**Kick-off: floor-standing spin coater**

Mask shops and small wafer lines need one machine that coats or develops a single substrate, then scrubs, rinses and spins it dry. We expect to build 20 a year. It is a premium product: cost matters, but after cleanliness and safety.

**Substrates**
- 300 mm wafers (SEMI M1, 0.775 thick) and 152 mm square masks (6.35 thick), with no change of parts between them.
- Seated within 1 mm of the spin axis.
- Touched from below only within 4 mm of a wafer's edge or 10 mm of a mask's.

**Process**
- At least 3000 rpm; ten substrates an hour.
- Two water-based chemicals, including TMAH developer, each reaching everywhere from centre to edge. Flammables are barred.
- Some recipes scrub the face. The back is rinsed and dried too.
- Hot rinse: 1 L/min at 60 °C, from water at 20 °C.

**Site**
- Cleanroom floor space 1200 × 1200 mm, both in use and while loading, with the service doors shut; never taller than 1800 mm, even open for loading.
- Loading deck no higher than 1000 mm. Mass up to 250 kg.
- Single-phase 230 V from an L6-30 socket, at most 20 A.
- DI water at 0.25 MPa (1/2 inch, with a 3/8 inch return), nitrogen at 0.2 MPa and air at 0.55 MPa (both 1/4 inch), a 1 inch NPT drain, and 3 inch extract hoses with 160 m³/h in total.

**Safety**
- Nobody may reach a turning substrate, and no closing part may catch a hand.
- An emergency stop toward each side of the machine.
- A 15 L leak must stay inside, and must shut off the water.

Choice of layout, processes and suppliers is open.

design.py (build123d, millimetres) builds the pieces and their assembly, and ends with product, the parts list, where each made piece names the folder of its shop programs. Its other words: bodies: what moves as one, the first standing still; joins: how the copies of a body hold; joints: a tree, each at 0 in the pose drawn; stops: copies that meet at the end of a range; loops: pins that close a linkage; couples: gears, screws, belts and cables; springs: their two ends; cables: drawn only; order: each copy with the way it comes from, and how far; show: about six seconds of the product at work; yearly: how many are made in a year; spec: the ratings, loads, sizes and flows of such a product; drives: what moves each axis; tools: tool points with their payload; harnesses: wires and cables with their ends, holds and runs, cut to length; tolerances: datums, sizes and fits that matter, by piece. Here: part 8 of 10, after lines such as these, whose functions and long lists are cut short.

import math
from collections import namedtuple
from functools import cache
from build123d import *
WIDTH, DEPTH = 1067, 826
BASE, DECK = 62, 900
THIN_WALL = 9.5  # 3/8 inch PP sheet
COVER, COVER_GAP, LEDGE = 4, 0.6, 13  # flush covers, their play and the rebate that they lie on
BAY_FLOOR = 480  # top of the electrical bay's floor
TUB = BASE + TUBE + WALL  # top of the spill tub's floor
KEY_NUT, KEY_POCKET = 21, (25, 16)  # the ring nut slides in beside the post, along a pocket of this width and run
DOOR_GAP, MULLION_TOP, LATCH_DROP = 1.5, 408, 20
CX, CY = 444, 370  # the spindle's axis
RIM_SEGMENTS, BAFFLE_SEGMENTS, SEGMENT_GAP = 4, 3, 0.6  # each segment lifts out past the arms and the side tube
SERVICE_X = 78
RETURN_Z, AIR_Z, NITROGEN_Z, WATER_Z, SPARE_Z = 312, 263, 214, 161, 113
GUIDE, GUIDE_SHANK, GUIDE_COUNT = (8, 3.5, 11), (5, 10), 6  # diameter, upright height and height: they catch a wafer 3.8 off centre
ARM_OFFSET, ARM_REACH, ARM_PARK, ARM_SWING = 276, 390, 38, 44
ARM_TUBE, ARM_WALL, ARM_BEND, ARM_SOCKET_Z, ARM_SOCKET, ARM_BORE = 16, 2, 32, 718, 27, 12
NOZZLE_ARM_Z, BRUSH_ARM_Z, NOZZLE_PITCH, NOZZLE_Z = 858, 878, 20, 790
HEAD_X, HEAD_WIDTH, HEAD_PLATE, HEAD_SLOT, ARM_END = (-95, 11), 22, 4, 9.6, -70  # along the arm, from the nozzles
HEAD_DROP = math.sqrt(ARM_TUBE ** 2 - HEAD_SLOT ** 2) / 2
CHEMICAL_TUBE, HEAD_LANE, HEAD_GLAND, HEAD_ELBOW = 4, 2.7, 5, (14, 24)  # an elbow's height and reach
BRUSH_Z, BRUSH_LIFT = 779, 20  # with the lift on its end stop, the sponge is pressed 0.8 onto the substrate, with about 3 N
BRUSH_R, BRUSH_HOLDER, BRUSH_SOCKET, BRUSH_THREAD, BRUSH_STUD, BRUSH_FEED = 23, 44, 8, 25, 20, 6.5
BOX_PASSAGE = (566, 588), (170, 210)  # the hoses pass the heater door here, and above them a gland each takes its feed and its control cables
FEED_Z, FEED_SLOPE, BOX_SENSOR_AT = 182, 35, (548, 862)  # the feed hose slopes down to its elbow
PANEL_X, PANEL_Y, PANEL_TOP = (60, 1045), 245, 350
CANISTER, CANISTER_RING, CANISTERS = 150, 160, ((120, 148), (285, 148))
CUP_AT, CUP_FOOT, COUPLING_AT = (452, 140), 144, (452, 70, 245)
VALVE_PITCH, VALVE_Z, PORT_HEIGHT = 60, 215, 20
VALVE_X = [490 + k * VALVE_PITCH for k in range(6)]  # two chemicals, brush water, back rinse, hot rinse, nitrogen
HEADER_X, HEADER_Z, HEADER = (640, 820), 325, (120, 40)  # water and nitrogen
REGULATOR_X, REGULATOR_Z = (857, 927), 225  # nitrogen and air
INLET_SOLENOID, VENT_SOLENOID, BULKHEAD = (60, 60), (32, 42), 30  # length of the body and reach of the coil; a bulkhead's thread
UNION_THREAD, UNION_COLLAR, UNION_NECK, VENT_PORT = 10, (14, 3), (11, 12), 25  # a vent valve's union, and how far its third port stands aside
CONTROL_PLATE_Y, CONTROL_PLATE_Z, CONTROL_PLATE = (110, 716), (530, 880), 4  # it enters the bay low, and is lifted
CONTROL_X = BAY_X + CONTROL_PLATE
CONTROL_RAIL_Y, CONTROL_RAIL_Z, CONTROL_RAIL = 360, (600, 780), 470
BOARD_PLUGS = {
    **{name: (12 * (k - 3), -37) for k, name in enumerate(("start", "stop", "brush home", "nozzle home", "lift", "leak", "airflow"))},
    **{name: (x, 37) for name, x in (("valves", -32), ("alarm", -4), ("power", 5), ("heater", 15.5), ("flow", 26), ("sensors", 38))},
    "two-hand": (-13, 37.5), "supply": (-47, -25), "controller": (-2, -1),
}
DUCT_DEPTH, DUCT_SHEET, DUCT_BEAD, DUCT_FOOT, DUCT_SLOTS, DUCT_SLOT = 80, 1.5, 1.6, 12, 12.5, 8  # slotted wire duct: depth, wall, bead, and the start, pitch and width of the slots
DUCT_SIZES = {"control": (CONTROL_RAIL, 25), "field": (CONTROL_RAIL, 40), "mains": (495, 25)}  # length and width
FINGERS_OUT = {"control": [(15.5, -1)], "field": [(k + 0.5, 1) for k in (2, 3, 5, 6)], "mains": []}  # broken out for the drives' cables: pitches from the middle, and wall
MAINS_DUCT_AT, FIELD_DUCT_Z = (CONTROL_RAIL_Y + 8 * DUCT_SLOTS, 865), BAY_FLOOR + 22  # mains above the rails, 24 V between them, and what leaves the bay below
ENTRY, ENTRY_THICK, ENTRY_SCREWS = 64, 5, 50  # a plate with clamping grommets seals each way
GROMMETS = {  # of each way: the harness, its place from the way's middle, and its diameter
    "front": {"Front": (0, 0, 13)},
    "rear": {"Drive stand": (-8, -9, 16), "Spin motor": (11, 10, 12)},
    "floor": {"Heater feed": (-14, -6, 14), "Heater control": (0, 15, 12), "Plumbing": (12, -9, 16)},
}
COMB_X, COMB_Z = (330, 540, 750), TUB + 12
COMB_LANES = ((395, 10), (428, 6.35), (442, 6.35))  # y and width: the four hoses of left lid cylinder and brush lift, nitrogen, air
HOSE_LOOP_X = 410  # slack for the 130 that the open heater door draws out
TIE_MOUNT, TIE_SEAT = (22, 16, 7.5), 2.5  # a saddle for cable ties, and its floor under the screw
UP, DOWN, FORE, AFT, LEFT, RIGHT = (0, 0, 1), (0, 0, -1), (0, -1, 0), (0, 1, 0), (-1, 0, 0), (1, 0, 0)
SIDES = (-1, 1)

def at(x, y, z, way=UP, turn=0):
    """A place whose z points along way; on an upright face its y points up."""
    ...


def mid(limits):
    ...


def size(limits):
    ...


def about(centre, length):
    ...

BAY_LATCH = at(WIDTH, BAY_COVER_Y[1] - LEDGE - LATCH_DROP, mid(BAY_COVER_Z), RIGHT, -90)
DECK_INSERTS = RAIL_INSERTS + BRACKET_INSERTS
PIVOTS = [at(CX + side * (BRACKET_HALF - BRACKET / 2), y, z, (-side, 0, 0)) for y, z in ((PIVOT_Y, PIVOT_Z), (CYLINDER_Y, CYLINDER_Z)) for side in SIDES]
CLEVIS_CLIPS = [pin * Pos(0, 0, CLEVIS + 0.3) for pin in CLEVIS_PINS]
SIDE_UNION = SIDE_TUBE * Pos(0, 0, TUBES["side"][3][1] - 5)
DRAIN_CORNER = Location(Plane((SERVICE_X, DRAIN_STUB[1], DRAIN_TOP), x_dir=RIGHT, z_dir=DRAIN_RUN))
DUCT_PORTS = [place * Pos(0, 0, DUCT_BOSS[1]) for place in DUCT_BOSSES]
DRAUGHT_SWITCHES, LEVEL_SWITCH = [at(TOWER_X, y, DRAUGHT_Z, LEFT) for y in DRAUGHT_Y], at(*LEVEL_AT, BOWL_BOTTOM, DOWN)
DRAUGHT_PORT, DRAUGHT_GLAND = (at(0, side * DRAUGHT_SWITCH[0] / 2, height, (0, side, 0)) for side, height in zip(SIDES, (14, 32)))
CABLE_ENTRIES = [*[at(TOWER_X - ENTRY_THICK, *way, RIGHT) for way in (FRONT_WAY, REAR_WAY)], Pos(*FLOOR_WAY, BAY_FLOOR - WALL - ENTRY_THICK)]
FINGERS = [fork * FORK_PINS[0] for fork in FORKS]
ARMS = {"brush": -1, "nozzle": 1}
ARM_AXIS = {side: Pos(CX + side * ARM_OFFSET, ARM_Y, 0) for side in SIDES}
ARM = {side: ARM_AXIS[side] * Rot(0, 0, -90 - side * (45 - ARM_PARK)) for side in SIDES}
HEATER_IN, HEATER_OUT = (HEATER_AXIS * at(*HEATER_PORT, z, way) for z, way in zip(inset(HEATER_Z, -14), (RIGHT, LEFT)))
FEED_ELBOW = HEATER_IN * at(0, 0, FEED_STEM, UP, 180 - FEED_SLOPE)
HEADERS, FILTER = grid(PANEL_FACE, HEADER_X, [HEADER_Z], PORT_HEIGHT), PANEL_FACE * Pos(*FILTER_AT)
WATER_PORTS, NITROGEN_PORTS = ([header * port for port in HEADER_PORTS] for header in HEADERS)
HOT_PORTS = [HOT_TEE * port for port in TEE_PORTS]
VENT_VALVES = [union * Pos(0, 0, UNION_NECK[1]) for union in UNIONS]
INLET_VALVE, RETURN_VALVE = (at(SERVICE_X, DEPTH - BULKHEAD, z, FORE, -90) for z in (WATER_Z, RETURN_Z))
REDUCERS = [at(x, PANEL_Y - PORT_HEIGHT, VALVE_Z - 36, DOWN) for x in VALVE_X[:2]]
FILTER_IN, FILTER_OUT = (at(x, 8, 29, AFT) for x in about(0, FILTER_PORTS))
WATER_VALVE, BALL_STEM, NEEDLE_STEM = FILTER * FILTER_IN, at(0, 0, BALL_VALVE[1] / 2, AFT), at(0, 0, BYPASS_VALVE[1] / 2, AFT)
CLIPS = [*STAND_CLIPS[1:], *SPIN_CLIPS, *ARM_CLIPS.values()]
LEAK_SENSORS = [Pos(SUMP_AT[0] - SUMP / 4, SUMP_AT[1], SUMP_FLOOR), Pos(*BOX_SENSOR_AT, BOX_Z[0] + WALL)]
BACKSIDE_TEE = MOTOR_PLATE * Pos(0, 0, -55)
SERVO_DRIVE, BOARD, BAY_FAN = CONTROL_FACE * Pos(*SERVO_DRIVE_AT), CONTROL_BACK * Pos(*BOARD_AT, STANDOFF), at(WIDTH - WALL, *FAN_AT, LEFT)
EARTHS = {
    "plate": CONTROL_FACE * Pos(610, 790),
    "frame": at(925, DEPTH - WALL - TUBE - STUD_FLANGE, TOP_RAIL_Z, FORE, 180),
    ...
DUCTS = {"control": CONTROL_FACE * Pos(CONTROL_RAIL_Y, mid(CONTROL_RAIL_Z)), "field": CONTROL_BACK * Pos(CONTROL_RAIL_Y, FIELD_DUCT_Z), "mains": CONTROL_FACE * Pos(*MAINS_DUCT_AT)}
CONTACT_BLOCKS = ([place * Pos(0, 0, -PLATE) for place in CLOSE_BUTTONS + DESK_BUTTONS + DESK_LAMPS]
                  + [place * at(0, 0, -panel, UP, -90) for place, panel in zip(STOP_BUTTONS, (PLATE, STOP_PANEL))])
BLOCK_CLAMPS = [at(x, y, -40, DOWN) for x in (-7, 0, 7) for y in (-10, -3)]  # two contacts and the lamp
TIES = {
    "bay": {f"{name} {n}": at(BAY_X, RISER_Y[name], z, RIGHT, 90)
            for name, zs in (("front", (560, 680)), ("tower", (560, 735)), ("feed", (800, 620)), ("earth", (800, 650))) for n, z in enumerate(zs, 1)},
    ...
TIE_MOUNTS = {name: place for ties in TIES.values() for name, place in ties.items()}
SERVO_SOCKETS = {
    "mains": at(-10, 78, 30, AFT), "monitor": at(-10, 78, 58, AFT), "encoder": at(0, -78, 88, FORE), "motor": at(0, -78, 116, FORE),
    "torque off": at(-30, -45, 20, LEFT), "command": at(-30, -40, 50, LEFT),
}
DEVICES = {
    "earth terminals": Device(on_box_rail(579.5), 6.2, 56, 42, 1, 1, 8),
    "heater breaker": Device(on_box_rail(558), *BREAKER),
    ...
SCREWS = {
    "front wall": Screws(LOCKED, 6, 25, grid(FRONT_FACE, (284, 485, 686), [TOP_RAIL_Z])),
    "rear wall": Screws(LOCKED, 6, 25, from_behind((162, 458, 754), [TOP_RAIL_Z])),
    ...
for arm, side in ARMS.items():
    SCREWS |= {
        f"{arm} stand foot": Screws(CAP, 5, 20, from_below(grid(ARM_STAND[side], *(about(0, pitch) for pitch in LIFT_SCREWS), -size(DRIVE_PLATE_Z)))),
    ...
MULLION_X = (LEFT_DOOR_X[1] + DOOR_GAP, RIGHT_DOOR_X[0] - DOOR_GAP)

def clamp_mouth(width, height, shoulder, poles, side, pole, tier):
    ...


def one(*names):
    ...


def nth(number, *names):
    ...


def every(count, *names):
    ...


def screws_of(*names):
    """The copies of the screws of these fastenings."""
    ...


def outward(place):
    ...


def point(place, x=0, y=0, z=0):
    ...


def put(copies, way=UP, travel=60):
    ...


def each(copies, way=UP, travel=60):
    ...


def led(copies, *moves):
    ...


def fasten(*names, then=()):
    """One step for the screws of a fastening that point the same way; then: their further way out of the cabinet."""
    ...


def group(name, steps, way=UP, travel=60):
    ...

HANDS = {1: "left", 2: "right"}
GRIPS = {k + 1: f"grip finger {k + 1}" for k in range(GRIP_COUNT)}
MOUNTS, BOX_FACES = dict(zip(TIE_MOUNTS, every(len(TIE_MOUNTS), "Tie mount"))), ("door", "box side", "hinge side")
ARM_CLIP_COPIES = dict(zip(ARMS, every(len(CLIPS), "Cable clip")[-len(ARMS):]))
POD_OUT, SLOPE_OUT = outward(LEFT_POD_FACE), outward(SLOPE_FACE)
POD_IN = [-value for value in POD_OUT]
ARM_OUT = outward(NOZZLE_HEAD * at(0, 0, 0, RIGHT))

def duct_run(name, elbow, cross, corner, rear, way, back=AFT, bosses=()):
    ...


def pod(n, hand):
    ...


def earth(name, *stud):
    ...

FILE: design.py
def tie_mounts(*faces):
    return [step for face in faces for step in (put([MOUNTS[name] for name in TIES[face]], outward(SCREWS[f"{face} ties"].places[0])), *fasten(f"{face} ties"))]


def with_ties(copy, *faces):
    """A sheet gets its tie mounts on the bench, before it is welded in."""
    return {"group": f"{copy} with its mounts", "steps": [put(one(copy)), *tie_mounts(*faces)]}


def header(n, below, above, behind=()):
    steps = [put(nth(n, "Header block")), put(below, DOWN), put(above), *each(behind, AFT), put(nth(n, "Header blank"), RIGHT)]
    return [{"group": f"header {n}", "steps": steps}, led([f"@header {n}"], (0, -120, 0), (-60, 0, 0), (0, 0, DECK))]


def arm_drive(n, arm):
    bearing = lambda k: nth(k, "Arm bearing inner ring", "Arm bearing outer ring")
    return group(f"{arm} drive", [
        put(nth(n, "Arm housing")), put(bearing(2 * n - 1), DOWN), put(nth(n, "Arm plate"), DOWN), *fasten(f"{arm} housing"),
        *group(f"{arm} shaft", [put(nth(n, "Arm shaft")), put(bearing(2 * n), DOWN, 130), put(nth(n, "Arm spacer"), DOWN, 130)], UP, 130),
        put(nth(n, "Stop pin", "Home sensor")), put(nth(n, "Arm motor case", "Arm motor shaft")), *fasten(f"{arm} motor"),
        *group(f"{arm} wheel", [put(nth(n, "Arm gear")), *fasten(f"{arm} flag")], DOWN), *fasten(f"{arm} gear"),
        put(nth(n, "Arm pinion"), DOWN), *fasten(f"{arm} pinion"), put([ARM_CLIP_COPIES[arm]], AFT), *fasten(f"{arm} clip")]) + fasten(f"{arm} stand head")


def lever(n, way):
    return group(f"{HANDS[n]} lever", [put(one(f"{HANDS[n].title()} lid lever")), put([f"Pivot bush-{n + k}" for k in (0, 2)], way)], DOWN)


def grip(n, name):
    pins, way = [f"{pin} pin-{2 * n - k}" for pin in ("Finger", "Anchor") for k in (0, 1)], Vector(outward(FINGERS[n - 1]))
    return group(name, [put(nth(n, "Finger fork")), put(nth(n, "Grip finger"), outward(FINGERS[n - 1] * at(0, 0, 0, RIGHT))), put(pins, way),
                        put(nth(2 * n - 1, "Grip spring"), way), put(nth(2 * n, "Grip spring"), -way)])


def hood(n):
    return group(f"hood {n}", each(nth(n, "Arm hood", "Hood seal")), DOWN, 140)


def door(n, hand, glazing=()):
    steps = [*each(one(f"{hand.title()} door", f"{hand.title()} drip lip"), AFT), *glazing, put(nth(n, "Latch housing", "Latch knob"), FORE),
             *each(nth(n, "Latch nut", "Latch cam"), AFT), *fasten(f"{hand} cam")]
    return [{"group": f"{hand} door leaf", "steps": steps}, led([f"@{hand} door leaf"], (0, 0, -16), (0, -60, 0)), *fasten(f"{hand} door")]


order = [
    # Frame
    put(["Base side rail-1"]), put(every(2, "Foot block", "Base drive rail")), put(one("Base front rail", "Base rear rail") + ["Base side rail-2"]),
    put(["Foot block-3", "Foot block-4"]), put(every(4, "Frame post")), put(one("Top front rail", "Top rear rail")), put(every(3, "Top side rail") + every(4, "Rail sleeve")),
    put(every(3, "Rivet nut M6") + every(8, "Rivet nut M4") + one("Frame earth stud"), FORE), put(every(6, "Rivet nut M6")[3:], AFT),
    *[step for n in range(1, 5) for step in group(f"foot {n}", each(nth(n, "Levelling foot", "Foot lock nut")), DOWN)],
    # Cabinet
    *group("spill tub", [put(one("Tub floor")), put(every(3, "Tube comb") + every(2, "Canister ring", "Tub sill") + one("Plumbing panel", "Bottle cup", "Elbow support")),
                         put(one("Duct support"), AFT, 40), *tie_mounts("panel")], LEFT, WIDTH),
    put(one("Tub sump"), DOWN, 30), *group("suction line", each(one("Sump bridge", "Suction pipe"))), *each(every(2, "Tub apron")),
    with_ties("Bay partition", "bay", "partition"), led(["@Bay partition with its mounts"], (0, 0, -40), (0, -DEPTH, 0)),
    with_ties("Bay floor", "floor"), led(["@Bay floor with its mounts"], (0, 0, -20), (-40, 0, 0), (0, -DEPTH, 0)),
    *group("ported rear wall", [
        put(one("Rear wall")), put(every(2, "Exhaust flange", "Heater hinge base") + one("Wall insert"), AFT), put(every(3, "Exhaust collar"), AFT),
        put(one("Vent flange", "Drain outlet") + every(2, "Rear cable hook") + every(4, "Spring washer"), FORE), *fasten("exhaust flanges", "vent flange", "drain outlet", "hinge bases"),
        *tie_mounts("rear wall")], AFT),
    *fasten("rear wall"), with_ties("Left wall", "left wall"), put(["@Left wall with its mounts"], LEFT), put(one("Right wall"), RIGHT),
    put(one("Bay fan"), LEFT), *fasten("bay fan"), put(one("Floor cable entry"), DOWN), *fasten("floor entry"),
    *duct_run("short duct", "Push-fit duct elbow-1", "Short cross duct-1", "Duct elbow-1", "Short rear duct-1", LEFT, bosses=one("Duct boss")),
    *duct_run("drain", "Push-fit drain elbow-1", "Drain cross pipe-1", "Drain elbow-1", "Drain rear pipe-1", RIGHT, outward(DRAIN_CORNER)),
    led(one("Drain support"), (40, 0, 0), (0, -60, 0), (0, 0, DECK)),
    *duct_run("long duct", "Push-fit duct elbow-2", "Long cross duct-1", "Duct elbow-2", "Long rear duct-1", LEFT, bosses=every(4, "Duct boss")[1:]),
    *group("hooked front wall", [put(one("Front wall")), put(every(3, "Front cable hook") + every(4, "Door stop"), AFT)], FORE), *fasten("front wall"),
    *group("lipped mullion", each(one("Door mullion", "Middle drip lip"), AFT), FORE),
    with_ties("Tower cheek", "cheek"), *each(["@Tower cheek with its mounts", "Tower desk-1"], UP, 200), put(one("Tower slope"), AFT, 20), put(one("Tower top")),
    *pod(1, "left"), *pod(2, "right"),
    # Plumbing
    put(one("Water return fitting", "Air inlet fitting", "Nitrogen inlet fitting", "Water inlet fitting", "Airflow switch", "Cord gland"), AFT, 120),
    *[led(one(f"Water {way} valve"), (0, -60, 0), (150, 0, 0), (0, 0, DECK)) for way in ("inlet", "return")],
    put(one("Tub drain fitting")), put(every(9, "Flare fitting")[5:]),
    led(one("Front cable entry") + every(2, "Exhaust pressure switch"), (-50, 10, 0), (0, 0, DECK)), *fasten("front entry", "pressure switches", then=[(-30, 0, 0), (0, 0, DECK)]),
    led(one("Rear cable entry"), (-50, -30, 0), (0, 0, DECK)), *fasten("rear entry", then=[(-30, -30, 0), (0, 0, DECK)]),
    led(every(6, "Process valve") + one("Water filter", "Coupling bracket"), (0, -10, 0), (0, 0, DECK)), led(one("Solenoid manifold"), (0, -10, 0), (-30, 0, 0), (0, -300, 0)),
    led(every(2, "Regulator"), (0, -10, 0), (0, 0, 20), (0, -300, 0)),
    *fasten("valves", "regulators", "manifold", "filter", "coupling bracket"), put(one("Quick coupling"), LEFT, 20), put(every(2, "Tube reducer"), DOWN, 20),
    *header(1, below=["Flare fitting-1", "Flare fitting-2"], above=["Wide flare fitting-1", "Header blank-4"]), led(one("Flow switch"), (0, 90, 0), (0, 0, DECK)),
    *header(2, below=["Flare fitting-3", "Header blank-3"], above=every(2, "Check valve"), behind=["Flare fitting-4"]),
    *[led(nth(n, "Canister vent valve", "Union nut"), (0, 0, 20), (0, -70, 0), (-100, 0, 0), (0, 0, DECK)) for n in (1, 2)],
    *group("hot tee", [put(one("Rinse tee")), put(["Flare fitting-5"], DOWN), put(one("Bypass needle valve")), put(["Wide flare fitting-2"], AFT)], FORE, 120),
    put(every(2, "Canister") + ["Wide flare fitting-3"], UP, DECK), put(one("Water ball valve", "Water valve handle"), UP, DECK),
    put(one("Leak sensor"), UP, DECK),
    # The electrical plate is wired on the bench. The cabinet's harnesses and hoses are laid while it is still open from above.
    {"group": "electrical plate", "steps": [
        put(one("Control plate")), put(every(4, "Board standoff") + one("Plate earth stud"), LEFT),
        put(every(2, "Control rail") + one("Wire duct", "Mains duct", "Servo drive", "Interface board"), RIGHT), *fasten("control rails", "control duct", "mains duct", "servo drive", "board"),
        put(every(4, "Rail end stop"), RIGHT),
        put(every(2, "Stepper drive", "Safety relay", "Main contactor") + one("Terminal strip", "Safety terminal strip", "Fused terminal strip", "Standstill monitor")
            + one("Main breaker", "Earth-leakage switch", "Two-hand relay", "Safety power supply", "Control power supply", "Controller"), RIGHT), *earth("plate")]},
    led(["@electrical plate"], (10, 0, 0), (0, 0, BAY_FLOOR + 3 - CONTROL_PLATE_Z[0]), (200, 0, 0)), *fasten("control plate"),
    put(one("Field duct"), RIGHT, 200), *fasten("field duct"), put(["Cover interlock switch-2"], RIGHT, 70), *fasten("bay switch"),
    *[led([copy], (0, -25, 0), (95, 0, 0), (0, -160, 0), (0, 0, -100), (100, 0, 0)) for copy in nth(2, "Earth lug", "Earth lock washer", "Earth nut")],
    # Spindle and arm drives
    put(every(4, "Stand spacer"), UP, DECK), put(every(4, "Post seal"), UP, DECK), put(every(4, "Stand post"), UP, DECK), put(every(4, "Stand washer"), DOWN, 20), *fasten("stand feet"),
    put(every(4, "Isolator"), UP, DECK),
    *group("drive stand", [
        put(one("Drive plate")),
        *group("spindle cartridge", [
            put(one("Spindle")), put(one("Nose bearing inner ring", "Nose bearing outer ring")), put(one("Nose seal")),
            *group("sealed cap", [put(one("Seal cap")), put(one("Spindle seal"))], DOWN, 230),
            put(nth(2, "Spindle bearing inner ring", "Spindle bearing outer ring"), DOWN, 220), put(one("Spindle housing"), DOWN, 220), *fasten("seal cap"),
            put(one("Bearing spacer", "Wave washer"), DOWN, 220), put(one("Spindle bearing inner ring", "Spindle bearing outer ring"), DOWN, 90),
            put(one("Bearing nut"), DOWN, 70), *fasten("bearing nut"),
            put(["Parallel key-1"], RIGHT), put(one("Spindle pulley"), DOWN), *fasten("spindle pulley")], DOWN, 220),
        *fasten("spindle housing"), put(one("Trunk clip") + every(len(CLIPS) - len(ARMS), "Cable clip"), AFT), *fasten("cable clips"), put(every(4, "Motor pillar"), DOWN), *fasten("pillar heads"),
        *group("spin drive", [
            put(one("Motor plate")), put(one("Spin motor case", "Spin motor shaft"), DOWN), put(every(8, "Spring washer")[4:]), *fasten("spin motor"),
            put(every(4, "Lock nut M5"), DOWN, 140), put(["Parallel key-2"], RIGHT), put(one("Motor pulley")), *fasten("motor pulley"), put(one("Backside fitting"), DOWN)], DOWN),
        {"put": one("Spin belt"), "in_place": "wound"},  # endless: it is laid round both pulleys as the motor plate is offered up
        *fasten("pillar feet"), put(["Belt guard-1"], AFT, 160), put(["Belt guard-2"], FORE, 160), *fasten("belt guards"),
        put(one("Lift cylinder body", "Lift cylinder slide")), put(one("Arm riser")), *fasten("brush stand foot", "nozzle stand foot"),
        *arm_drive(1, "brush"), *arm_drive(2, "nozzle")], UP, 750),
    *fasten("stand heads"), *earth("stand"),
    # Deck, bowl and the lid's lift
    *group("process deck", [
        put(one("Deck")), put(every(len(DECK_INSERTS), "Deck insert") + every(2, "Chamber end wall"), DOWN), put(every(2, "Chamber side wall"), DOWN, 120),
        *each(one("Chamber floor", "Bowl wall", "Bowl floor"), DOWN), put(one("Bowl collar", "Drain stub", "Overflow pipe") + every(2, "Exhaust stub"), DOWN, 130),
        put(one("Side tube fitting") + every(2, "Arm boss"), UP, 140), put(every(2, "Hinge bracket"), DOWN), *fasten("hinge brackets"),
        *lever(1, LEFT), *lever(2, RIGHT), *[put(nth(n, "Lid cylinder barrel", "Lid cylinder rod"), DOWN) for n in HANDS],
        *[led([f"Shoulder screw-{k + 1}"], Vector(outward(pivot)) * 23, (0, 0, 60 if k < 2 else -260)) for k, pivot in enumerate(PIVOTS)],
        put(["Clevis pin-1"], LEFT), put(["Clevis pin-2"], RIGHT),
        *[put(nth(n, "Clevis clip"), outward(clip * at(0, 0, 0, LEFT)), 12) for n, clip in enumerate(CLEVIS_CLIPS, 1)],
        put(one("Lid interlock switch", "Level switch"), DOWN), *fasten("lid switch")], UP, 800),
    led(screws_of("deck")[::2], (0, 0, -490), (0, -60, 0)),
    *[led([copy], (0, 0, -170), (-side * 50, 0, 0), (0, 60, 0)) for copy, side in zip(screws_of("deck")[1::2], SIDES)],
    put(every(2, "Deck side cover") + one("Deck rear cover", "Lid gasket")), *fasten("side covers", "rear strip"),
    # Chuck and arms
    *[step for k in range(BAFFLE_SEGMENTS) for step in group(f"baffle {k + 1}", each(nth(k + 1, "Baffle skirt", "Baffle ring")), UP, 320)],
    put(one("Height shim"), UP, 240),
    *group("gripping chuck", [
        *each(one("Chuck hub", "Chuck", "Clamp ring")), *fasten("clamp ring"), put(every(GUIDE_COUNT, "Wafer guide")),
        *[step for n, name in GRIPS.items() for step in grip(n, name)], *fasten("forks")], UP, 240),
    *fasten("chuck"),
    *group("backside lance", each(one("Backside tube", "Backside nozzle")), UP, 500),
    led(one("Backside tee"), (0, 0, -200), (0, 410, 0), (0, 0, 400), (0, 120, 0)),
    put(every(2, "Splash rim"), UP, 130), put(one("Left splash rim", "Right splash rim"), UP, 130), *fasten("splash rim"),
    put(one("Wafer"), UP, 180),  # with the fingers flicked open
    put(one("Side tube"), UP, 160), led(one("Side tube union"), (0, 0, -300), (0, -120, 0)),
    *group("nozzle arm", [
        put(one("Nozzle arm")), put(one("Nozzle head"), DOWN), put(one("Head gland"), ARM_OUT, 20), put(every(2, "Nozzle elbow")),
        put(every(2, "Stem washer"), DOWN), put(every(2, "Nozzle stem"), DOWN), put(every(2, "Spray nozzle"), DOWN), *hood(2)], UP, 200),
    *group("brush arm", [
        *each(one("Brush arm", "Brush cap"), DOWN), *group("sealed holder", each(one("Brush holder", "Brush gland")), DOWN), *fasten("brush holder"),
        *group("set brush", [put(one("Brush", "Brush sponge")), put(one("Brush lock nut"))], DOWN), *hood(1)], UP, 200),
    *fasten("nozzle tube", "brush tube"),
    # Lid
    *group("glazed lid", [
        put(one("Lid")), put(one("Lid tag"), DOWN), *fasten("lid tag"), put(every(8, "Window spacer") + one("Arc window seal")),
        put(one("Round window", "Arc window", "Left lid bar", "Right lid bar")),
        *fasten("round window", "arc window", "lid bars"), put(one("Left hinge block", "Right hinge block")), *fasten("block sides", "block tops")], UP, 170),
    put(every(2, "Lever dowel"), LEFT, 20), put(every(4, "Lever dowel")[2:], RIGHT, 20), *fasten("levers"),
    # Controls
    put(["Emergency stop guard-2"]), put(nth(2, "Emergency stop body", "Emergency stop button")), put(["Contact block-8"], DOWN, 30),
    *group("screen panel", [
        put(one("Screen plate")), *earth("screen", "Panel earth stud-2"), put(one("Touchscreen case", "Touchscreen front", "Touchscreen glass"), SLOPE_OUT), *fasten("screen")], SLOPE_OUT),
    *group("desk panel", [
        put(one("Desk plate")), *earth("desk", "Panel earth stud-1"),
        put(["Button bezel-3", "Start button-1"]), put(["Button bezel-4", "Stop button-1"]), put(["Lamp bezel-1", "Alarm lamp lens-1"]),
        put(["Lamp bezel-2", "Power lamp lens-1"]), put(every(6, "Contact block")[2:], DOWN)]),
    *group("left pod panel", [
        put(one("Left pod plate")), put(one("Button bezel", "Close button"), POD_OUT), put(one("Emergency stop guard"), POD_OUT),
        put(one("Emergency stop body", "Emergency stop button"), POD_OUT), put(["Contact block-1", "Contact block-7"], POD_IN)], POD_OUT),
    *group("right pod panel", [put(one("Right pod plate")), put(nth(2, "Button bezel", "Close button"), POD_OUT), put(["Contact block-2"], POD_IN)], POD_OUT),
    *fasten("screen plate", "desk plate", "left pod plate", "right pod plate"),
    put(one("USB plate", "Blank cover"), FORE), *fasten("usb plate", "blank cover"),
    led(one("Key switch nut"), (-KEY_POCKET[1], 0, 0), (0, 110, 0), (100, 0, 0)), put(one("Key switch", "Key"), FORE),
    put(one("Spare key"), FORE), {"put": one("Key ring"), "in_place": "opened"},
    put(one("Rear panel"), AFT), *fasten("rear panel"),
    # Heater door
    {"group": "heater module", "steps": [
        put(one("Heater door")), put(one("Heater box side", "Heater box hinge side"), AFT), put(every(2, "Heater box end") + one("Heater box shelf"), AFT, 170),
        put(every(3, "Lead tie")[:2], AFT, 170), put(["Lead tie-3"], AFT), *fasten("lead ties", then=[(-10, 0, 0), (0, 170, 0)]), put(one("Conduit gland", "Door cable gland"), FORE),
        *group("lagged heater", [
            put(one("Water heater")), put(one("Lower heater jacket"), DOWN, 220), put(one("Upper heater jacket"), UP, 220),  # they are wrapped round it
            {"put": every(2, "Jacket tie"), "in_place": "tied"},
            put(["Heater bracket-1"]), put(["Heater bracket-2"], DOWN), put(every(2, "Lock washer")), put(every(4, "Lock washer")[2:], DOWN), *fasten("heater ends"),
            put(one("Feed elbow"), RIGHT)], AFT, 170),
        *fasten("heater brackets", then=[(-85, 0, 0), (0, 170, 0)]), put(["Leak sensor-2"], AFT, 170), put(one("Heater box sill"), AFT), put(one("Box plug"), RIGHT),
        put(every(2, "Heater hinge leaf"), FORE), *fasten("hinge leaves"),
        put(one("Switchgear plate"), AFT, 170), *fasten("back plate"), put(one("Heater rail"), AFT, 170), *fasten("box rail"),
        put(one("Earth terminal", "Heater breaker", "Solid-state relay"), AFT, 170), put(one("Heater contactor", "Heater contactor front"), AFT, 170),
        put(["Cover interlock switch-1"], AFT), *fasten("box switch"), *tie_mounts(*BOX_FACES),
        put(every(2, "Cable tie"), AFT), *fasten("cable ties", then=[(0, 60, 0)]), {"put": one("Cable sleeve"), "in_place": "threaded"}]},
    led(["@heater module"], (0, 0, 22), (0, 100, 0)), put(one("Heater door screw"), AFT), put(one("Heater box cover"), AFT), *fasten("box cover"),
    # The cord is connected last; then the ducts and the bay are shut.
    put(one("Plug body", "Plug clamp", "Plug face") + every(3, "Plug blade"), UP, 150),
    put(one("Wire duct cover"), RIGHT, 120), led(one("Field duct cover"), (10, 0, 0), (0, 0, 16), (120, 0, 0)),
    led(one("Mains duct cover"), (50, 0, 0), (0, 0, -30), (20, 0, 0), (0, 0, -30), (80, 0, 0)),
    {"group": "latched bay cover", "steps": [put(one("Bay cover")), put(one("Bay lock housing", "Bay lock insert"), RIGHT), *each(nth(3, "Latch nut", "Latch cam"), LEFT), *fasten("bay cam")]},
    {"put": ["@latched bay cover"], "turn": {"at": point(BAY_LATCH, 0, LATCH_DROP + LEDGE, -THIN_WALL), "axis": list(UP), "angle": 1}, "path": [[0, -16, 0], [60, 0, 0]]},
    *[put(nth(n, "Bay hinge base", "Bay hinge leaf"), RIGHT) for n in (1, 2)], *fasten("bay hinges", "bay cover"),
    # Front doors
    *[put([f"{hand.title()} door hinge base-{n}", f"Door hinge leaf-{2 * n + k - 2}"], FORE) for n in HANDS for k, hand in HANDS.items()], *fasten("door hinges"),
    *door(1, "left", [*each(one("Door window", "Door window gasket", "Door window frame"), AFT), *fasten("door pane")]), *door(2, "right"),
]

# ---------------------------------------------------------------- tubes

PFA, DOOR = "#e4e9ec plastic", "heater door"
ARM_CHORD = 0.6 * ARM_BEND


def laid(d, *points):
    """A PFA tube in straight runs, with bends of ten diameters where the runs are long enough. A point may name the body that carries it as a fourth item."""
    places, carriers = [Vector(*spot[:3]) for spot in points], [(spot[3:] or ["frame"])[0] for spot in points]
    legs = [after - before for before, after in zip(places, places[1:])]
    wanted = [0, *[10 * d * math.tan(math.radians(a.get_angle(b) / 2)) for a, b in zip(legs, legs[1:])], 0]
    shares = [min(1, (leg.length - 0.5) / (before + after + 1e-9)) for leg, before, after in zip(legs, wanted, wanted[1:])]
    through = [(carriers[0], places[0], legs[0])]
    for k in range(1, len(legs)):
        reach = max(wanted[k] * min(shares[k - 1:k + 1]), 0.2)
        through += [(carriers[k], places[k] + leg.normalized() * side * reach, leg) for side, leg in zip(SIDES, legs[k - 1:])]
    through.append((carriers[-1], places[-1], legs[-1]))
    return {"d": d, "finish": PFA, "through": [[body, *[[round(value, 3) for value in vector] for vector in (spot, way.normalized())]] for body, spot, way in through]}


def on(body, *points):
    return [(*spot, body) for spot in points]


def lead(place, *distances):
    """Points on the axis of a port."""
    return [point(place, z=distance) for distance in distances]


def hose_loop(z):
    """Between the rear posts of the drive stand, in a wide bow to the heater door."""
    return [(HOSE_LOOP_X, 540, z), (HOSE_LOOP_X, 700, z), (mid(BOX_PASSAGE[0]), 760, z)]


def from_valve(n, z, y):
    """From the outlet under a process valve, or from its reducer, to a level, and along it to y."""
    x, port = VALVE_X[n], PANEL_Y - PORT_HEIGHT
    return [point(REDUCERS[n], z=4) if n < len(REDUCERS) else (x, port, VALVE_Z - 34), (x, port, z), (x, y, z)]

def to_valve(n, z):
    return [(VALVE_X[n], PANEL_Y - PORT_HEIGHT, level) for level in (z, VALVE_Z + 34)]


def up_arm(arm, low, high, *onward, lane=0):
    """Up through an arm's shaft and round its bend, then through points in the arm's own frame; lane is how far it lies beside the centre line."""
    way = [(0, lane, high - ARM_CHORD), (ARM_CHORD, lane, high), *onward]
    return [point(ARM[ARMS[arm]], 0, lane, low), *on(f"{arm} arm", *[point(ARM[ARMS[arm]], *spot) for spot in way])]


def to_nozzle(side):
    """Out of the arm's end and into a nozzle's elbow."""
    y, z = side * NOZZLE_PITCH / 2, NOZZLE_ARM_Z - HEAD_DROP + HEAD_ELBOW[0]
    return [(ARM_REACH + ARM_END + 11, side * HEAD_LANE, NOZZLE_ARM_Z), *[(ARM_REACH - HEAD_ELBOW[1] + along, y, z) for along in (-11, 12)]]


def from_regulator(n, side, z, y):
    x, port = REGULATOR_X[n] + side * 27, PANEL_Y - 25
    return [(x, port, REGULATOR_Z - 20), (x, port, z), (x, y, z)]


def to_regulator(n):
    """Through the combs on the tub's floor to a regulator's inlet."""
    inlet = from_regulator(n, -1, 148, 300)[::-1]
    return [*[(x, COMB_LANES[1 + n][0], COMB_Z) for x in (225, inlet[0][0])], *inlet]


def service(z, y):
    return [(SERVICE_X, DEPTH - 28, z), (SERVICE_X, y, z)]


def over_duct(port, end, z):
    """Up from a duct's fitting, and along a level to a port that points up or down."""
    return laid(6.35, point(port, z=22), (*point(port)[:2], z), (*end[:2], z), end)


# Fluids
#   Water, 0.25 MPa: inlet, inlet valve, ball valve, filter, header; then brush, back rinse, and by flow switch and heater to the hot tee.
#     From there 0.6 L/min pass the bypass to the return, so that the rinse valve under the tee has hot water for the side tube at once.
#     The return valve shuts while the rinse runs.
#   Nitrogen, 0.2 MPa: inlet, regulator, header; then the backside dry, and by a check valve and a vent valve each canister, whose chemical goes to a nozzle.
#     Each vent valve's third port is piped into the long exhaust duct.
cables = [
    # Water
    laid(12.7, point(INLET_VALVE, z=INLET_SOLENOID[0] + 16), (SERVICE_X, 420, WATER_Z), (SERVICE_X, 300, 300), (SERVICE_X, PANEL_Y - 29, 510), (*point(WATER_VALVE)[:2], 510), point(WATER_VALVE, z=56)),
    laid(9.5, *lead(FILTER * FILTER_OUT, 22, 130), *lead(WATER_PORTS[2], 115, 22)),
    *[laid(6.35, point(port, z=22), to_valve(n, HEADER_Z)[1]) for n, port in ((2, WATER_PORTS[0]), (3, WATER_PORTS[1]), (4, HOT_PORTS[0]), (5, NITROGEN_PORTS[0]))],
    laid(9.5, *lead(HOT_PORTS[1], 42, 140), (110, PANEL_Y - 8, 485), (110, 420, RETURN_Z), (SERVICE_X, 640, RETURN_Z), point(RETURN_VALVE, z=INLET_SOLENOID[0] + 16)),
    laid(9.5, *lead(WATER_PORTS[4], 74, 200), *hose_loop(FEED_Z),
         *on(DOOR, *[point(FEED_ELBOW, along) for along in ((FEED_Z - FEED_ELBOW.position.Z) / math.sin(math.radians(FEED_SLOPE)), 13)])),
    laid(9.5, *on(DOOR, *lead(HEATER_OUT, 22, 75), (403, 880, 450), (402, 905, 92), (mid(BOX_PASSAGE[0]), 966, 92), (mid(BOX_PASSAGE[0]), 966, 198)),
         *hose_loop(198)[::-1], *lead(HOT_PORTS[2], 175, 22)),
    laid(6.35, *from_valve(4, 125, 110), (mid(MULLION_X), 70, 125), (mid(MULLION_X), 70, 560), *lead(SIDE_UNION, -195, -5)),
    laid(6.35, *from_valve(2, 135, 290), (ARM_AXIS[-1].position.X, 560, 135),
         *up_arm("brush", 135, BRUSH_ARM_Z, (ARM_REACH - ARM_CHORD, 0, BRUSH_ARM_Z), *[(ARM_REACH, 0, z) for z in (BRUSH_ARM_Z - ARM_CHORD, BRUSH_Z + BRUSH_THREAD)])),
    laid(6.35, *from_valve(3, 143, 300), (CX + 90, 300, 143), (CX + 90, CY, 220), *lead(BACKSIDE_TEE * at(0, 0, 0, RIGHT), 90, 26)),

    # Nitrogen and chemicals
    laid(6.35, *service(NITROGEN_Z, 600), *to_regulator(0)),
    laid(6.35, *from_regulator(0, 1, 140, 350), *lead(NITROGEN_PORTS[4], 105, 22)),
    *[laid(6.35, *lead(valve, VENT_SOLENOID[0] + 16, z - valve.position.Z), (valve.position.X - 90, y, z), (x - 25, y, z), (x - 25, y, TUB + 256))
      for valve, (x, y), z in zip(VENT_VALVES, CANISTERS, (510, 500))],
    *[over_duct(port, point(valve, VENT_PORT, 0, VENT_SOLENOID[0] + 8), 552) for port, valve in zip(DUCT_PORTS[2:], VENT_VALVES)],
    laid(6.35, *from_valve(5, 135, 312), (CX - 90, 312, 160), (CX - 90, CY, 230), *lead(BACKSIDE_TEE * at(0, 0, 0, LEFT), 90, 26)),
    laid(6.35, *lead(Pos(*CANISTERS[0]) * Pos(25, 0), TUB + 256, 430), (VALVE_X[0] - 70, CANISTERS[0][1] + 25, 430), *to_valve(0, 430)),
    laid(6.35, *lead(Pos(*CANISTERS[1]) * Pos(25, 0), TUB + 256, 405), (CANISTERS[1][0], 52, 405), (CANISTERS[1][0], 52, COUPLING_AT[2]), *lead(at(*COUPLING_AT, LEFT), 75, 48)),
    laid(6.35, *lead(at(*COUPLING_AT, RIGHT), 12, VALVE_X[1] - COUPLING_AT[0]), (VALVE_X[1], COUPLING_AT[1], 375), *to_valve(1, 375)),
    *[laid(CHEMICAL_TUBE, *from_valve(n, 126, 470 - 30 * n), (ARM_AXIS[1].position.X, 560 - 30 * n, 126),
           *up_arm("nozzle", 126, NOZZLE_ARM_Z, *to_nozzle(side), lane=side * HEAD_LANE)) for n, side in enumerate(SIDES)],

    # Exhaust pressure: the lines rise to their switches, so that what condenses runs back
    *[over_duct(port, point(switch * DRAUGHT_PORT, z=12), 545) for port, switch in zip(DUCT_PORTS, DRAUGHT_SWITCHES)],
]

# ---------------------------------------------------------------- wiring

# Supplies
#   230 V, 18 A, single phase: plug, cord, main breaker, earth-leakage switch, two main contactors in series, mains terminals. L1 is brown, L2 black.
#     Behind the contactors: servo drive (3.5 A) and control supply (1.2 A), each fused in both poles, and the heater feed (13 A) to its breaker, contactor and solid-state relay.
#   24 V, 1.2 A, from the safety supply, which is fused ahead of the contactors: the safety relay, which holds each of them in by a contact of its own. In its two channels,
#     on the safety terminals: two cover switches, the key switch and two emergency stops. The start button's second contact resets it through
#     both mirror contacts, so that a welded contactor bars the next start. Two more of its contacts lie in the lid switch's channels, and drop the lid's relay.
#   24 V, 10 A, from the control supply to the supply terminals, and through a fuse each: controller, touchscreen, interface board, bay fan, two stepper drives,
#     the lid's safety relay, the two-hand relay and the standstill monitor. The minus of each supply is earthed.
# Loads
#   Spin motor and arm motors: a drive, a motor cable and a screened encoder cable each. Heater: solid-state relay, element leads.
#   Lid switch: the lid's safety relay. Its contacts release the safe torque off of all three drives, feed the common of the six valve pilots and
#     the brush lift, and report to the controller. With the lid open nothing under it moves or flows, and hot water only circles to the return.
#   Standstill monitor: it reads the spin motor's leads, and its contact feeds the solenoid that raises the lid. The cylinders' check valves hold
#     the lid shut until then, also while the chuck coasts after an emergency stop.
#   On the controller, a cable each: water inlet and return valve (0.3 A each), two canister vent valves (0.2 A each), the heater box's leak sensor, the bowl's level switch
#     and the pressure switch of each bowl duct. A leak, a high level or a lost draught drops these four valves and the six pilots, and lights the alarm;
#     the canisters are pressed only during a recipe.
#   Close buttons: the two-hand relay, whose contact lies in the lead of the solenoid that lowers the lid.
#   On the interface board, a plug each: start and stop buttons, two lamps, two home sensors, the lift's reed switches, solenoid manifold, leak sensor,
#     airflow switch, the heater's relay and contactor coil, its thermocouple and cut-out, and the flow switch. The last two feed the heater's outputs in series.
#   Earth: mains terminals to control plate, frame, desk plate, screen plate, drive stand, servo drive and spin motor, control supply and heater. The pods hold only 24 V.
# Air
#   0.55 MPa: inlet, regulator, solenoid manifold; then six valve pilots, both lid cylinders and the brush lift.
# Single wires of 24 V are blue, and their minus is blue and white. Each screen is earthed at its drive or, failing one, in the bay.

# Each 24 V load has a supply terminal of its own, with a fuse of so many amperes; the terminal ahead of them takes the feed.
FUSES = {"touchscreen": 1, "fan": 1, "lid relay": 1, "two-hand relay": 1, "standstill monitor": 1, "brush drive": 4, "nozzle drive": 4, "controller": 2, "board": 2}
# The safety terminals of each switch. The first five lie in series: bridges lead both channels on from each pair of terminals to the next.
# Bridges also join 15 to 16 and 19 to 20 on the upper deck, and 17 to 18 on both.
CHAIN = ("box cover", "bay cover", "key", "top stop", "front stop")
FIELD = {name: (2 * k + 1, 2 * k + 2) for k, name in enumerate(CHAIN)} | {"reset": (11,), "commons": (12,), "lid switch": (13, 14), "left close": (15, 16, 17), "right close": (18, 19, 20)}
AXES = {"brush": 1, "nozzle": 2, "spin": 3}

# Each device's copy, and the markings of its clamps along its top and its bottom: pole by pole, with strokes between the tiers of a pole and a dot for one that isn't used.
# On the upper rail only the tops carry mains, apart from two pairs of links; on the lower rail the tops are the plate's own wiring and the bottoms the cabinet's.
BREAKER_MARKS, CONTACTOR_MARKS = ("1 3", "2 4"), ("1 3 5", "2 4 6 ./21/22 ./A1/A2")
RELAY_MARKS = ("A1/A2/S33 S11/S12/S34 S21/S22 13/14/43 23/24/44 33/34", "")
DRIVE_MARKS = ("+24V/0V STO1/STO2 STEP+/STEP-/ALM DIR+/DIR-/COM", "A+/A- B+/B- EA+/EA-/E5V EB+/EB-/E0V")
AXIS_MARKS = [f"STEP{n}+/STEP{n}-/ALM{n} DIR{n}+/DIR{n}-/COM{n}" for n in AXES.values()]
MARKS = {
    "earth terminals": ("Earth terminal-1", "PE1", "PE2"),
    "heater breaker": ("Heater breaker-1", *BREAKER_MARKS),
    "heater contactor": ("Heater contactor-1", "1/A1 3/A2 5", "2 4 6"),
    "solid-state relay": ("Solid-state relay-1", "1 3/A1 ./A2", "2 4"),
    # S1 and S2 are live ahead of the contactors; behind them S3 is bridged to S4, and S5 to S6. Each F is its S through a fuse.
    "mains terminals": ("Terminal strip-1", " ".join(f"F{n}/S{n}/PE{n}/PE{n + 6}" for n in range(1, 7)), " ".join(f"././PE{n}" for n in range(13, 19))),
    "main breaker": ("Main breaker-1", *BREAKER_MARKS),
    "earth-leakage switch": ("Earth-leakage switch-1", *BREAKER_MARKS),
    "main contactor": ("Main contactor-1", *CONTACTOR_MARKS),
    "second contactor": ("Main contactor-2", *CONTACTOR_MARKS),
    "standstill monitor": ("Standstill monitor-1", "L1 L2 L3", "A1/A2 13/14 Y32"),
    "safety supply": ("Safety power supply-1", "L . N", "+1 +2 -1 -2"),
    "control supply": ("Control power supply-1", ". . L N PE", "+1 +2 -1 -2"),
    "supply terminals": ("Fused terminal strip-1", "", " ".join(f"P{n}/M{n}" for n in range(len(FUSES) + 1))),
    "controller": ("Controller-1", "+24V/0V I1/I2 . . {} . . {} . . A/B/SG . {}".format(*AXIS_MARKS), ". . . . Q4/M4 . I3/P3 . I4/P4 . I5/P5/M5 . I6/P6/M6 . Q1/M1 . Q2/M2 . Q3/M3"),
    "nozzle drive": ("Stepper drive-2", *DRIVE_MARKS),
    "brush drive": ("Stepper drive-1", *DRIVE_MARKS),
    "two-hand relay": ("Two-hand relay-1", "A1/A2/13/14 S11/S12/S13 S21/S22/S23", ""),
    "lid relay": ("Safety relay-2", *RELAY_MARKS),
    "safety relay": ("Safety relay-1", *RELAY_MARKS),
    "safety terminals": ("Safety terminal strip-1", *[" ".join(f"{upper}{n}/{lower}{n}" for n in range(1, 21)) for upper, lower in ("AB", "CD")]),
}
DUCT_COPIES = {"control": "Wire duct-1", "field": "Field duct-1", "mains": "Mains duct-1"}
ENTRIES = dict(zip(GROMMETS, zip(one("Front cable entry", "Rear cable entry", "Floor cable entry"), CABLE_ENTRIES)))

L1, L2, PE = (f"4 mm2 {colour}" for colour in ("brown", "black", "green-yellow"))
PLUS, MINUS, LEAD = "0.5 mm2 blue", "0.5 mm2 blue-white", "0.34 mm2 blue"
SENSOR, SWITCH = "3x0.25 PUR cable", "2x0.25 PUR cable"
COLOURS = "white brown green yellow grey pink blue red black violet".split()  # DIN 47100
STEP_AND_DIRECTION = ("STEP{}+", "STEP{}-", "DIR{}+", "DIR{}-", "ALM{}", "COM{}")
ENCODER = ("EA+", "EA-", "EB+", "EB-", "E5V", "E0V")
CONTROL_Z, MAINS_Z = mid(CONTROL_RAIL_Z), MAINS_DUCT_AT[1]
DUCT_FRONT, DUCT_REAR = about(CONTROL_RAIL_Y, CONTROL_RAIL)
MAINS_FRONT, MAINS_REAR = about(MAINS_DUCT_AT[0], DUCT_SIZES["mains"][0])
FERRULE = 5  # what stands out of a clamp
LEAK_PLUG = [560, LEAK_SENSORS[1].position.Y, 175]  # where the lead of the heater box's leak sensor is plugged in, above the sill
THREADED = {"fitted_in_place": True}  # a housing or ferrules that are crimped on after their cable has passed a grommet


def bay(height, y, z):
    """A point at a height over the control plate."""
    return CONTROL_X + height, y, z


def row_of(place):
    return [round(value, 6) for value in Plane(place).x_dir]


def clamp(device, mark):
    place, width, height, depth, poles, _, step, _ = DEVICES[device]
    found = [(side, pole, stack.split("/").index(mark)) for side, marks in zip((1, -1), MARKS[device][1:]) for pole, stack in enumerate(marks.split()) if mark in stack.split("/")]
    return place * clamp_mouth(width, height, depth - step, poles, *found[0])


def nearest_slot(y, every_so_many=1):
    return CONTROL_RAIL_Y + round((y - CONTROL_RAIL_Y) / DUCT_SLOTS / every_so_many) * DUCT_SLOTS * every_so_many


def fused(load):
    n = list(FUSES).index(load) + 1
    return f"supply terminals P{n}", f"supply terminals M{n}"


def board_plug(name, height, *moves):
    """Over a plug of the interface board, and then on by some moves."""
    spots = [Vector(bay(height, *point(BOARD, *BOARD_PLUGS[name])[1:]))]
    for move in moves:
        spots.append(spots[-1] + Vector(move))
    return [tuple(spot) for spot in spots]


def chain_cores(name, pins=("11", "12", "21", "22")):
    """Both channels out to a switch and back."""
    k = CHAIN.index(name)
    nets = [(f"CHANNEL{channel}_{k + back}", f"{deck}{FIELD[name][back]}") for channel, deck in ((1, "C"), (2, "D")) for back in (0, 1)]
    return ", ".join(f"{net} {mark} {pin} {colour}" for (net, mark), pin, colour in zip(nets, pins, ("brown", "white", "blue", "black")))


def sensor_cores(supply, signal, pins="1 2 3"):
    """A three-wire sensor, on the pins of IEC 60947-5-2."""
    return "{} {} 1 brown, {} {} 4 black, GND {} 3 blue".format(supply, pins.split()[0], signal, *pins.split()[1:])


def numbered(nets, first, second):
    """The cores of a control cable, in the order of their colours."""
    return ", ".join(f"{net} {a} {b} {colour}" for net, a, b, colour in zip(nets, first, second, COLOURS))


class Harness:
    """The ends, holds, runs, wires and cables of one harness, which is laid after the step that puts a copy."""

    def __init__(self, name, after):
        self.name, self.after = name, after
        self.ends, self.holds, self.runs, self.wires, self.cables = {}, {}, [], [], []

    def plug(self, name, copy, by, mouth, **more):
        self.ends[name] = {"on": copy, "by": by, "at": point(mouth), "out": outward(mouth), "row": row_of(mouth)} | more

    def header(self, *refs, **more):
        self.ends |= {ref: {"board": "Interface board-1", "ref": ref} | more for ref in refs}

    def ferrules(self, name, copy, mouths, by="ferrule", **more):
        middle = sum((mouth.position for mouth in mouths.values()), Vector()) / len(mouths)
        self.plug(name, copy, by, Location(middle, next(iter(mouths.values())).orientation), pins={mark: point(mouth) for mark, mouth in mouths.items()}, **more)

    def clamps(self, name, device, marks, **more):
        self.ferrules(name, MARKS[device][0], {mark: clamp(device, mark) for mark in marks}, **more)

    def field(self, *names, **more):
        for name in names:
            self.clamps(f"{name} terminals", "safety terminals", [f"{deck}{n}" for n in FIELD[name] for deck in "CD"], **more)

    def block(self, name, n, marks):
        self.ferrules(name, f"Contact block-{n}", {mark: CONTACT_BLOCKS[n - 1] * mouth for mark, mouth in zip(marks.split(), BLOCK_CLAMPS) if mark != "."})

    def lug(self, name, stud):
        barrel = EARTHS[name] * at(0, 18, 3, AFT)
        self.ends[name] = {"on": stud, "drawn": f"Earth lug-{list(EARTHS).index(name) + 1}", "by": "ring M5", "at": point(barrel), "out": outward(barrel)}

    def grip(self, name, copy, place, how="by"):
        self.holds[name] = {how: copy, "at": point(place), "along": outward(place)}

    def grommet(self, way):
        copy, place = ENTRIES[way]
        self.grip("entry", copy, place * Pos(*GROMMETS[way][self.name][:2], ENTRY_THICK / 2))
        return self.holds["entry"]["at"]

    def tie(self, bundle, *names):
        """Ties round a bundle of that diameter, on their mounts."""
        for name in names:
            self.grip(name, MOUNTS[name], TIE_MOUNTS[name] * at(0, 0, TIE_MOUNT[2] + bundle / 2 + 0.5, RIGHT), "tie")
        return self.holds[names[0]]["at"]

    def breakout(self, name, spot, along=AFT):
        self.holds[name] = {"at": list(spot), "along": list(along)}

    def run(self, *via, **how):
        """A springy run: its numbers are free lengths."""
        self.runs.append({"via": [[round(value, 2) for value in step] if isinstance(step, (tuple, list)) else step for step in via]} | how)

    def dress(self, *via, duct=None, **how):
        """A run that is bent by hand along its points, or laid in a duct."""
        self.run(*[item for step in via[:-1] for item in ([step, 0] if isinstance(step, str) else [step])], via[-1], **({"in": DUCT_COPIES[duct]} if duct else {"dressed": True}), **how)

    def slot(self, duct, level, name):
        """Where an end's wires turn, at a level in a duct: they slant to it through the nearest slot, or pass where a finger is broken out."""
        x, y, z = self.ends[name]["at"]
        middle, off, side = DUCTS[duct].position, y - nearest_slot(y), -self.ends[name]["out"][2]
        if abs(off) < 1.3 or any(wall == side and abs(middle.Y + pitches * DUCT_SLOTS - y) < DUCT_SLOTS / 2 for pitches, wall in FINGERS_OUT[duct]):
            return x, y, level
        start, wall = z - side * FERRULE, middle.Z + side * (DUCT_SIZES[duct][1] - DUCT_SHEET) / 2
        return x, y - (off - math.copysign(0.5, off)) * (level - start) / (wall - start), level

    def drop(self, duct, level, names, breakout):
        """From ends into a duct, and along it to a breakout."""
        for name in names:
            far = abs(self.ends[name]["at"][1] - self.holds[breakout]["at"][1]) > 70
            self.dress(name, self.slot(duct, level, name), breakout, duct=duct if far else None)

    def trunk(self, duct, height, names, least_turn=0):
        """A trunk along a duct, with a breakout at every third slot; each end's wires turn toward where they lead."""
        level, stations = DUCTS[duct].position.Z, {}
        along = {name: end["at"][1] if "at" in end else DUCT_REAR for name, end in self.ends.items()}
        pairs = [[pin.rsplit(".", 1)[0] for pin in wire[1:3]] for wire in self.wires]
        for name in names:
            ways = [along[first] + along[second] - 2 * along[name] for first, second in pairs if name in (first, second)]
            halfway = sum(ways) / len(ways) / 2
            stations.setdefault(nearest_slot(along[name] + math.copysign(min(36, max(least_turn, abs(halfway))), halfway), 3), []).append(name)
        for y, branches in sorted(stations.items()):
            self.breakout(f"duct {y:.0f}", bay(height, y, level))
            self.drop(duct, level, branches, f"duct {y:.0f}")
        breakouts = [f"duct {y:.0f}" for y in sorted(stations)]
        self.dress(*breakouts, duct=duct)
        return breakouts

    def pin(self, name):
        """A pin of an end, or a single clamp such as "lid relay A1"."""
        if "." in name:
            return name
        device, mark = name.rsplit(" ", 1)
        self.clamps(name, device, [mark])
        return f"{name}.{mark}"

    def wire(self, net, size, amps, *pins):
        """A wire from each pin to the next; two that meet share a twin ferrule."""
        self.wires += [[net, self.pin(first), self.pin(second), size, amps] for first, second in zip(pins, pins[1:])]

    def singles(self, size, first, second, amps, cores):
        for net, start, end, *_ in map(str.split, cores.split(", ")):
            self.wire(net, size, amps, f"{first}.{start}", f"{second}.{end}")

    def cable(self, kind, first, second, amps, cores, **more):
        """Each core is given as its net, its two pins and its colour."""
        self.cables.append({"kind": kind, "from": first, "to": second, "cores": [[*core.split(maxsplit=3), 0 if core.startswith("PE ") else amps] for core in cores.split(", ")]} | more)

    def hose(self, first, second, d=4):
        self.cables.append({"kind": "PU hose 4x2.5 blue" if d == 4 else "PU hose 6.35x4 blue", "d": d, "from": first, "to": second})

    def on_rails(self):
        return [name for name in self.ends if name.rsplit(" ", 1)[0] in DEVICES]


ON_BENCH, IN_BAY = "Controller-1", "Cover interlock switch-2"


def mains_panel():
    loom = Harness("Mains panel", ON_BENCH)
    for name in ("mains", "monitor"):
        loom.plug(f"servo {name}", "Servo drive-1", "pluggable 5.08 3", SERVO_DRIVE * SERVO_SOCKETS[name], keyed="coding pins")
    for n, (line, size, colour) in enumerate((("L1", L1, "brown"), ("L2", L2, "black"))):
        pole, crossed, supply = 2 * n + 1, 3 - 2 * n, "LN"[n]  # each pair of links lies one inside the other, and so swaps the poles
        loom.wire(f"{line}_LIVE", size, 18, f"earth-leakage switch {crossed}", f"main contactor {crossed}")
        loom.wire(f"{line}_LIVE", size, 0.3, f"earth-leakage switch {crossed}", f"mains terminals S{n + 1}")
        loom.wire(line, size, 17.7, f"second contactor {pole}", f"mains terminals S{pole + 2}")
        loom.wire(f"{line}_SAFETY", f"1 mm2 {colour}", 0.3, f"mains terminals F{n + 1}", f"safety supply {supply}")
        loom.wire(f"{line}_CONTROL", f"1 mm2 {colour}", 1.2, f"mains terminals F{pole + 2}", f"control supply {supply}")
        loom.wire(f"{line}_SERVO", f"1.5 mm2 {colour}", 3.5, f"mains terminals F{pole + 3}", f"servo mains.{n + 1}")
    loom.wire("PE", "1.5 mm2 green-yellow", 0, "mains terminals PE1", "control supply PE")
    loom.wire("PE", "2.5 mm2 green-yellow", 0, "mains terminals PE4", "servo mains.3")
    for n, phase in enumerate("UVW", 1):  # the drive repeats its motor terminals on this socket
        loom.wire(phase, "0.75 mm2 black", 0.01, f"servo monitor.{n}", f"standstill monitor L{n}")
    loom.trunk("mains", 20, [*loom.on_rails(), "servo mains", "servo monitor"], least_turn=24)
    return loom


def plate_earth():
    loom, terminal, y = Harness("Plate earth", ON_BENCH), "mains terminals PE11", EARTHS["plate"].position.Y
    loom.lug("plate", "Plate earth stud-1")
    loom.wire("PE", PE, 0, terminal, "plate.1")
    loom.dress("plate", bay(3, y, 820), bay(18, y, 838), bay(18, y, MAINS_Z + 3), loom.slot("mains", MAINS_Z + 3, terminal), terminal)
    return loom


def links(name, after, first, second, side, sizes, amps, nets):
    """Two short wires from one device to its neighbour, one bowed inside the other."""
    looms = []
    for k, (size, net, start, end) in enumerate(zip(sizes, nets, first[1:], second[1:])):
        loom = Harness(f"{name} {k + 1}", after)
        mouths = [clamp(device, mark).position for device, mark in ((first[0], start), (second[0], end))]
        loom.clamps("from", first[0], [start])
        loom.clamps("to", second[0], [end])
        level = side * (max(side * mouth.Z for mouth in mouths) + 17 + 5 * k)
        loom.dress("from", *[(mouth.X, mouth.Y, level) for mouth in mouths], "to")
        loom.wire(net, size, amps, f"from.{start}", f"to.{end}")
        looms.append(loom)
    return looms
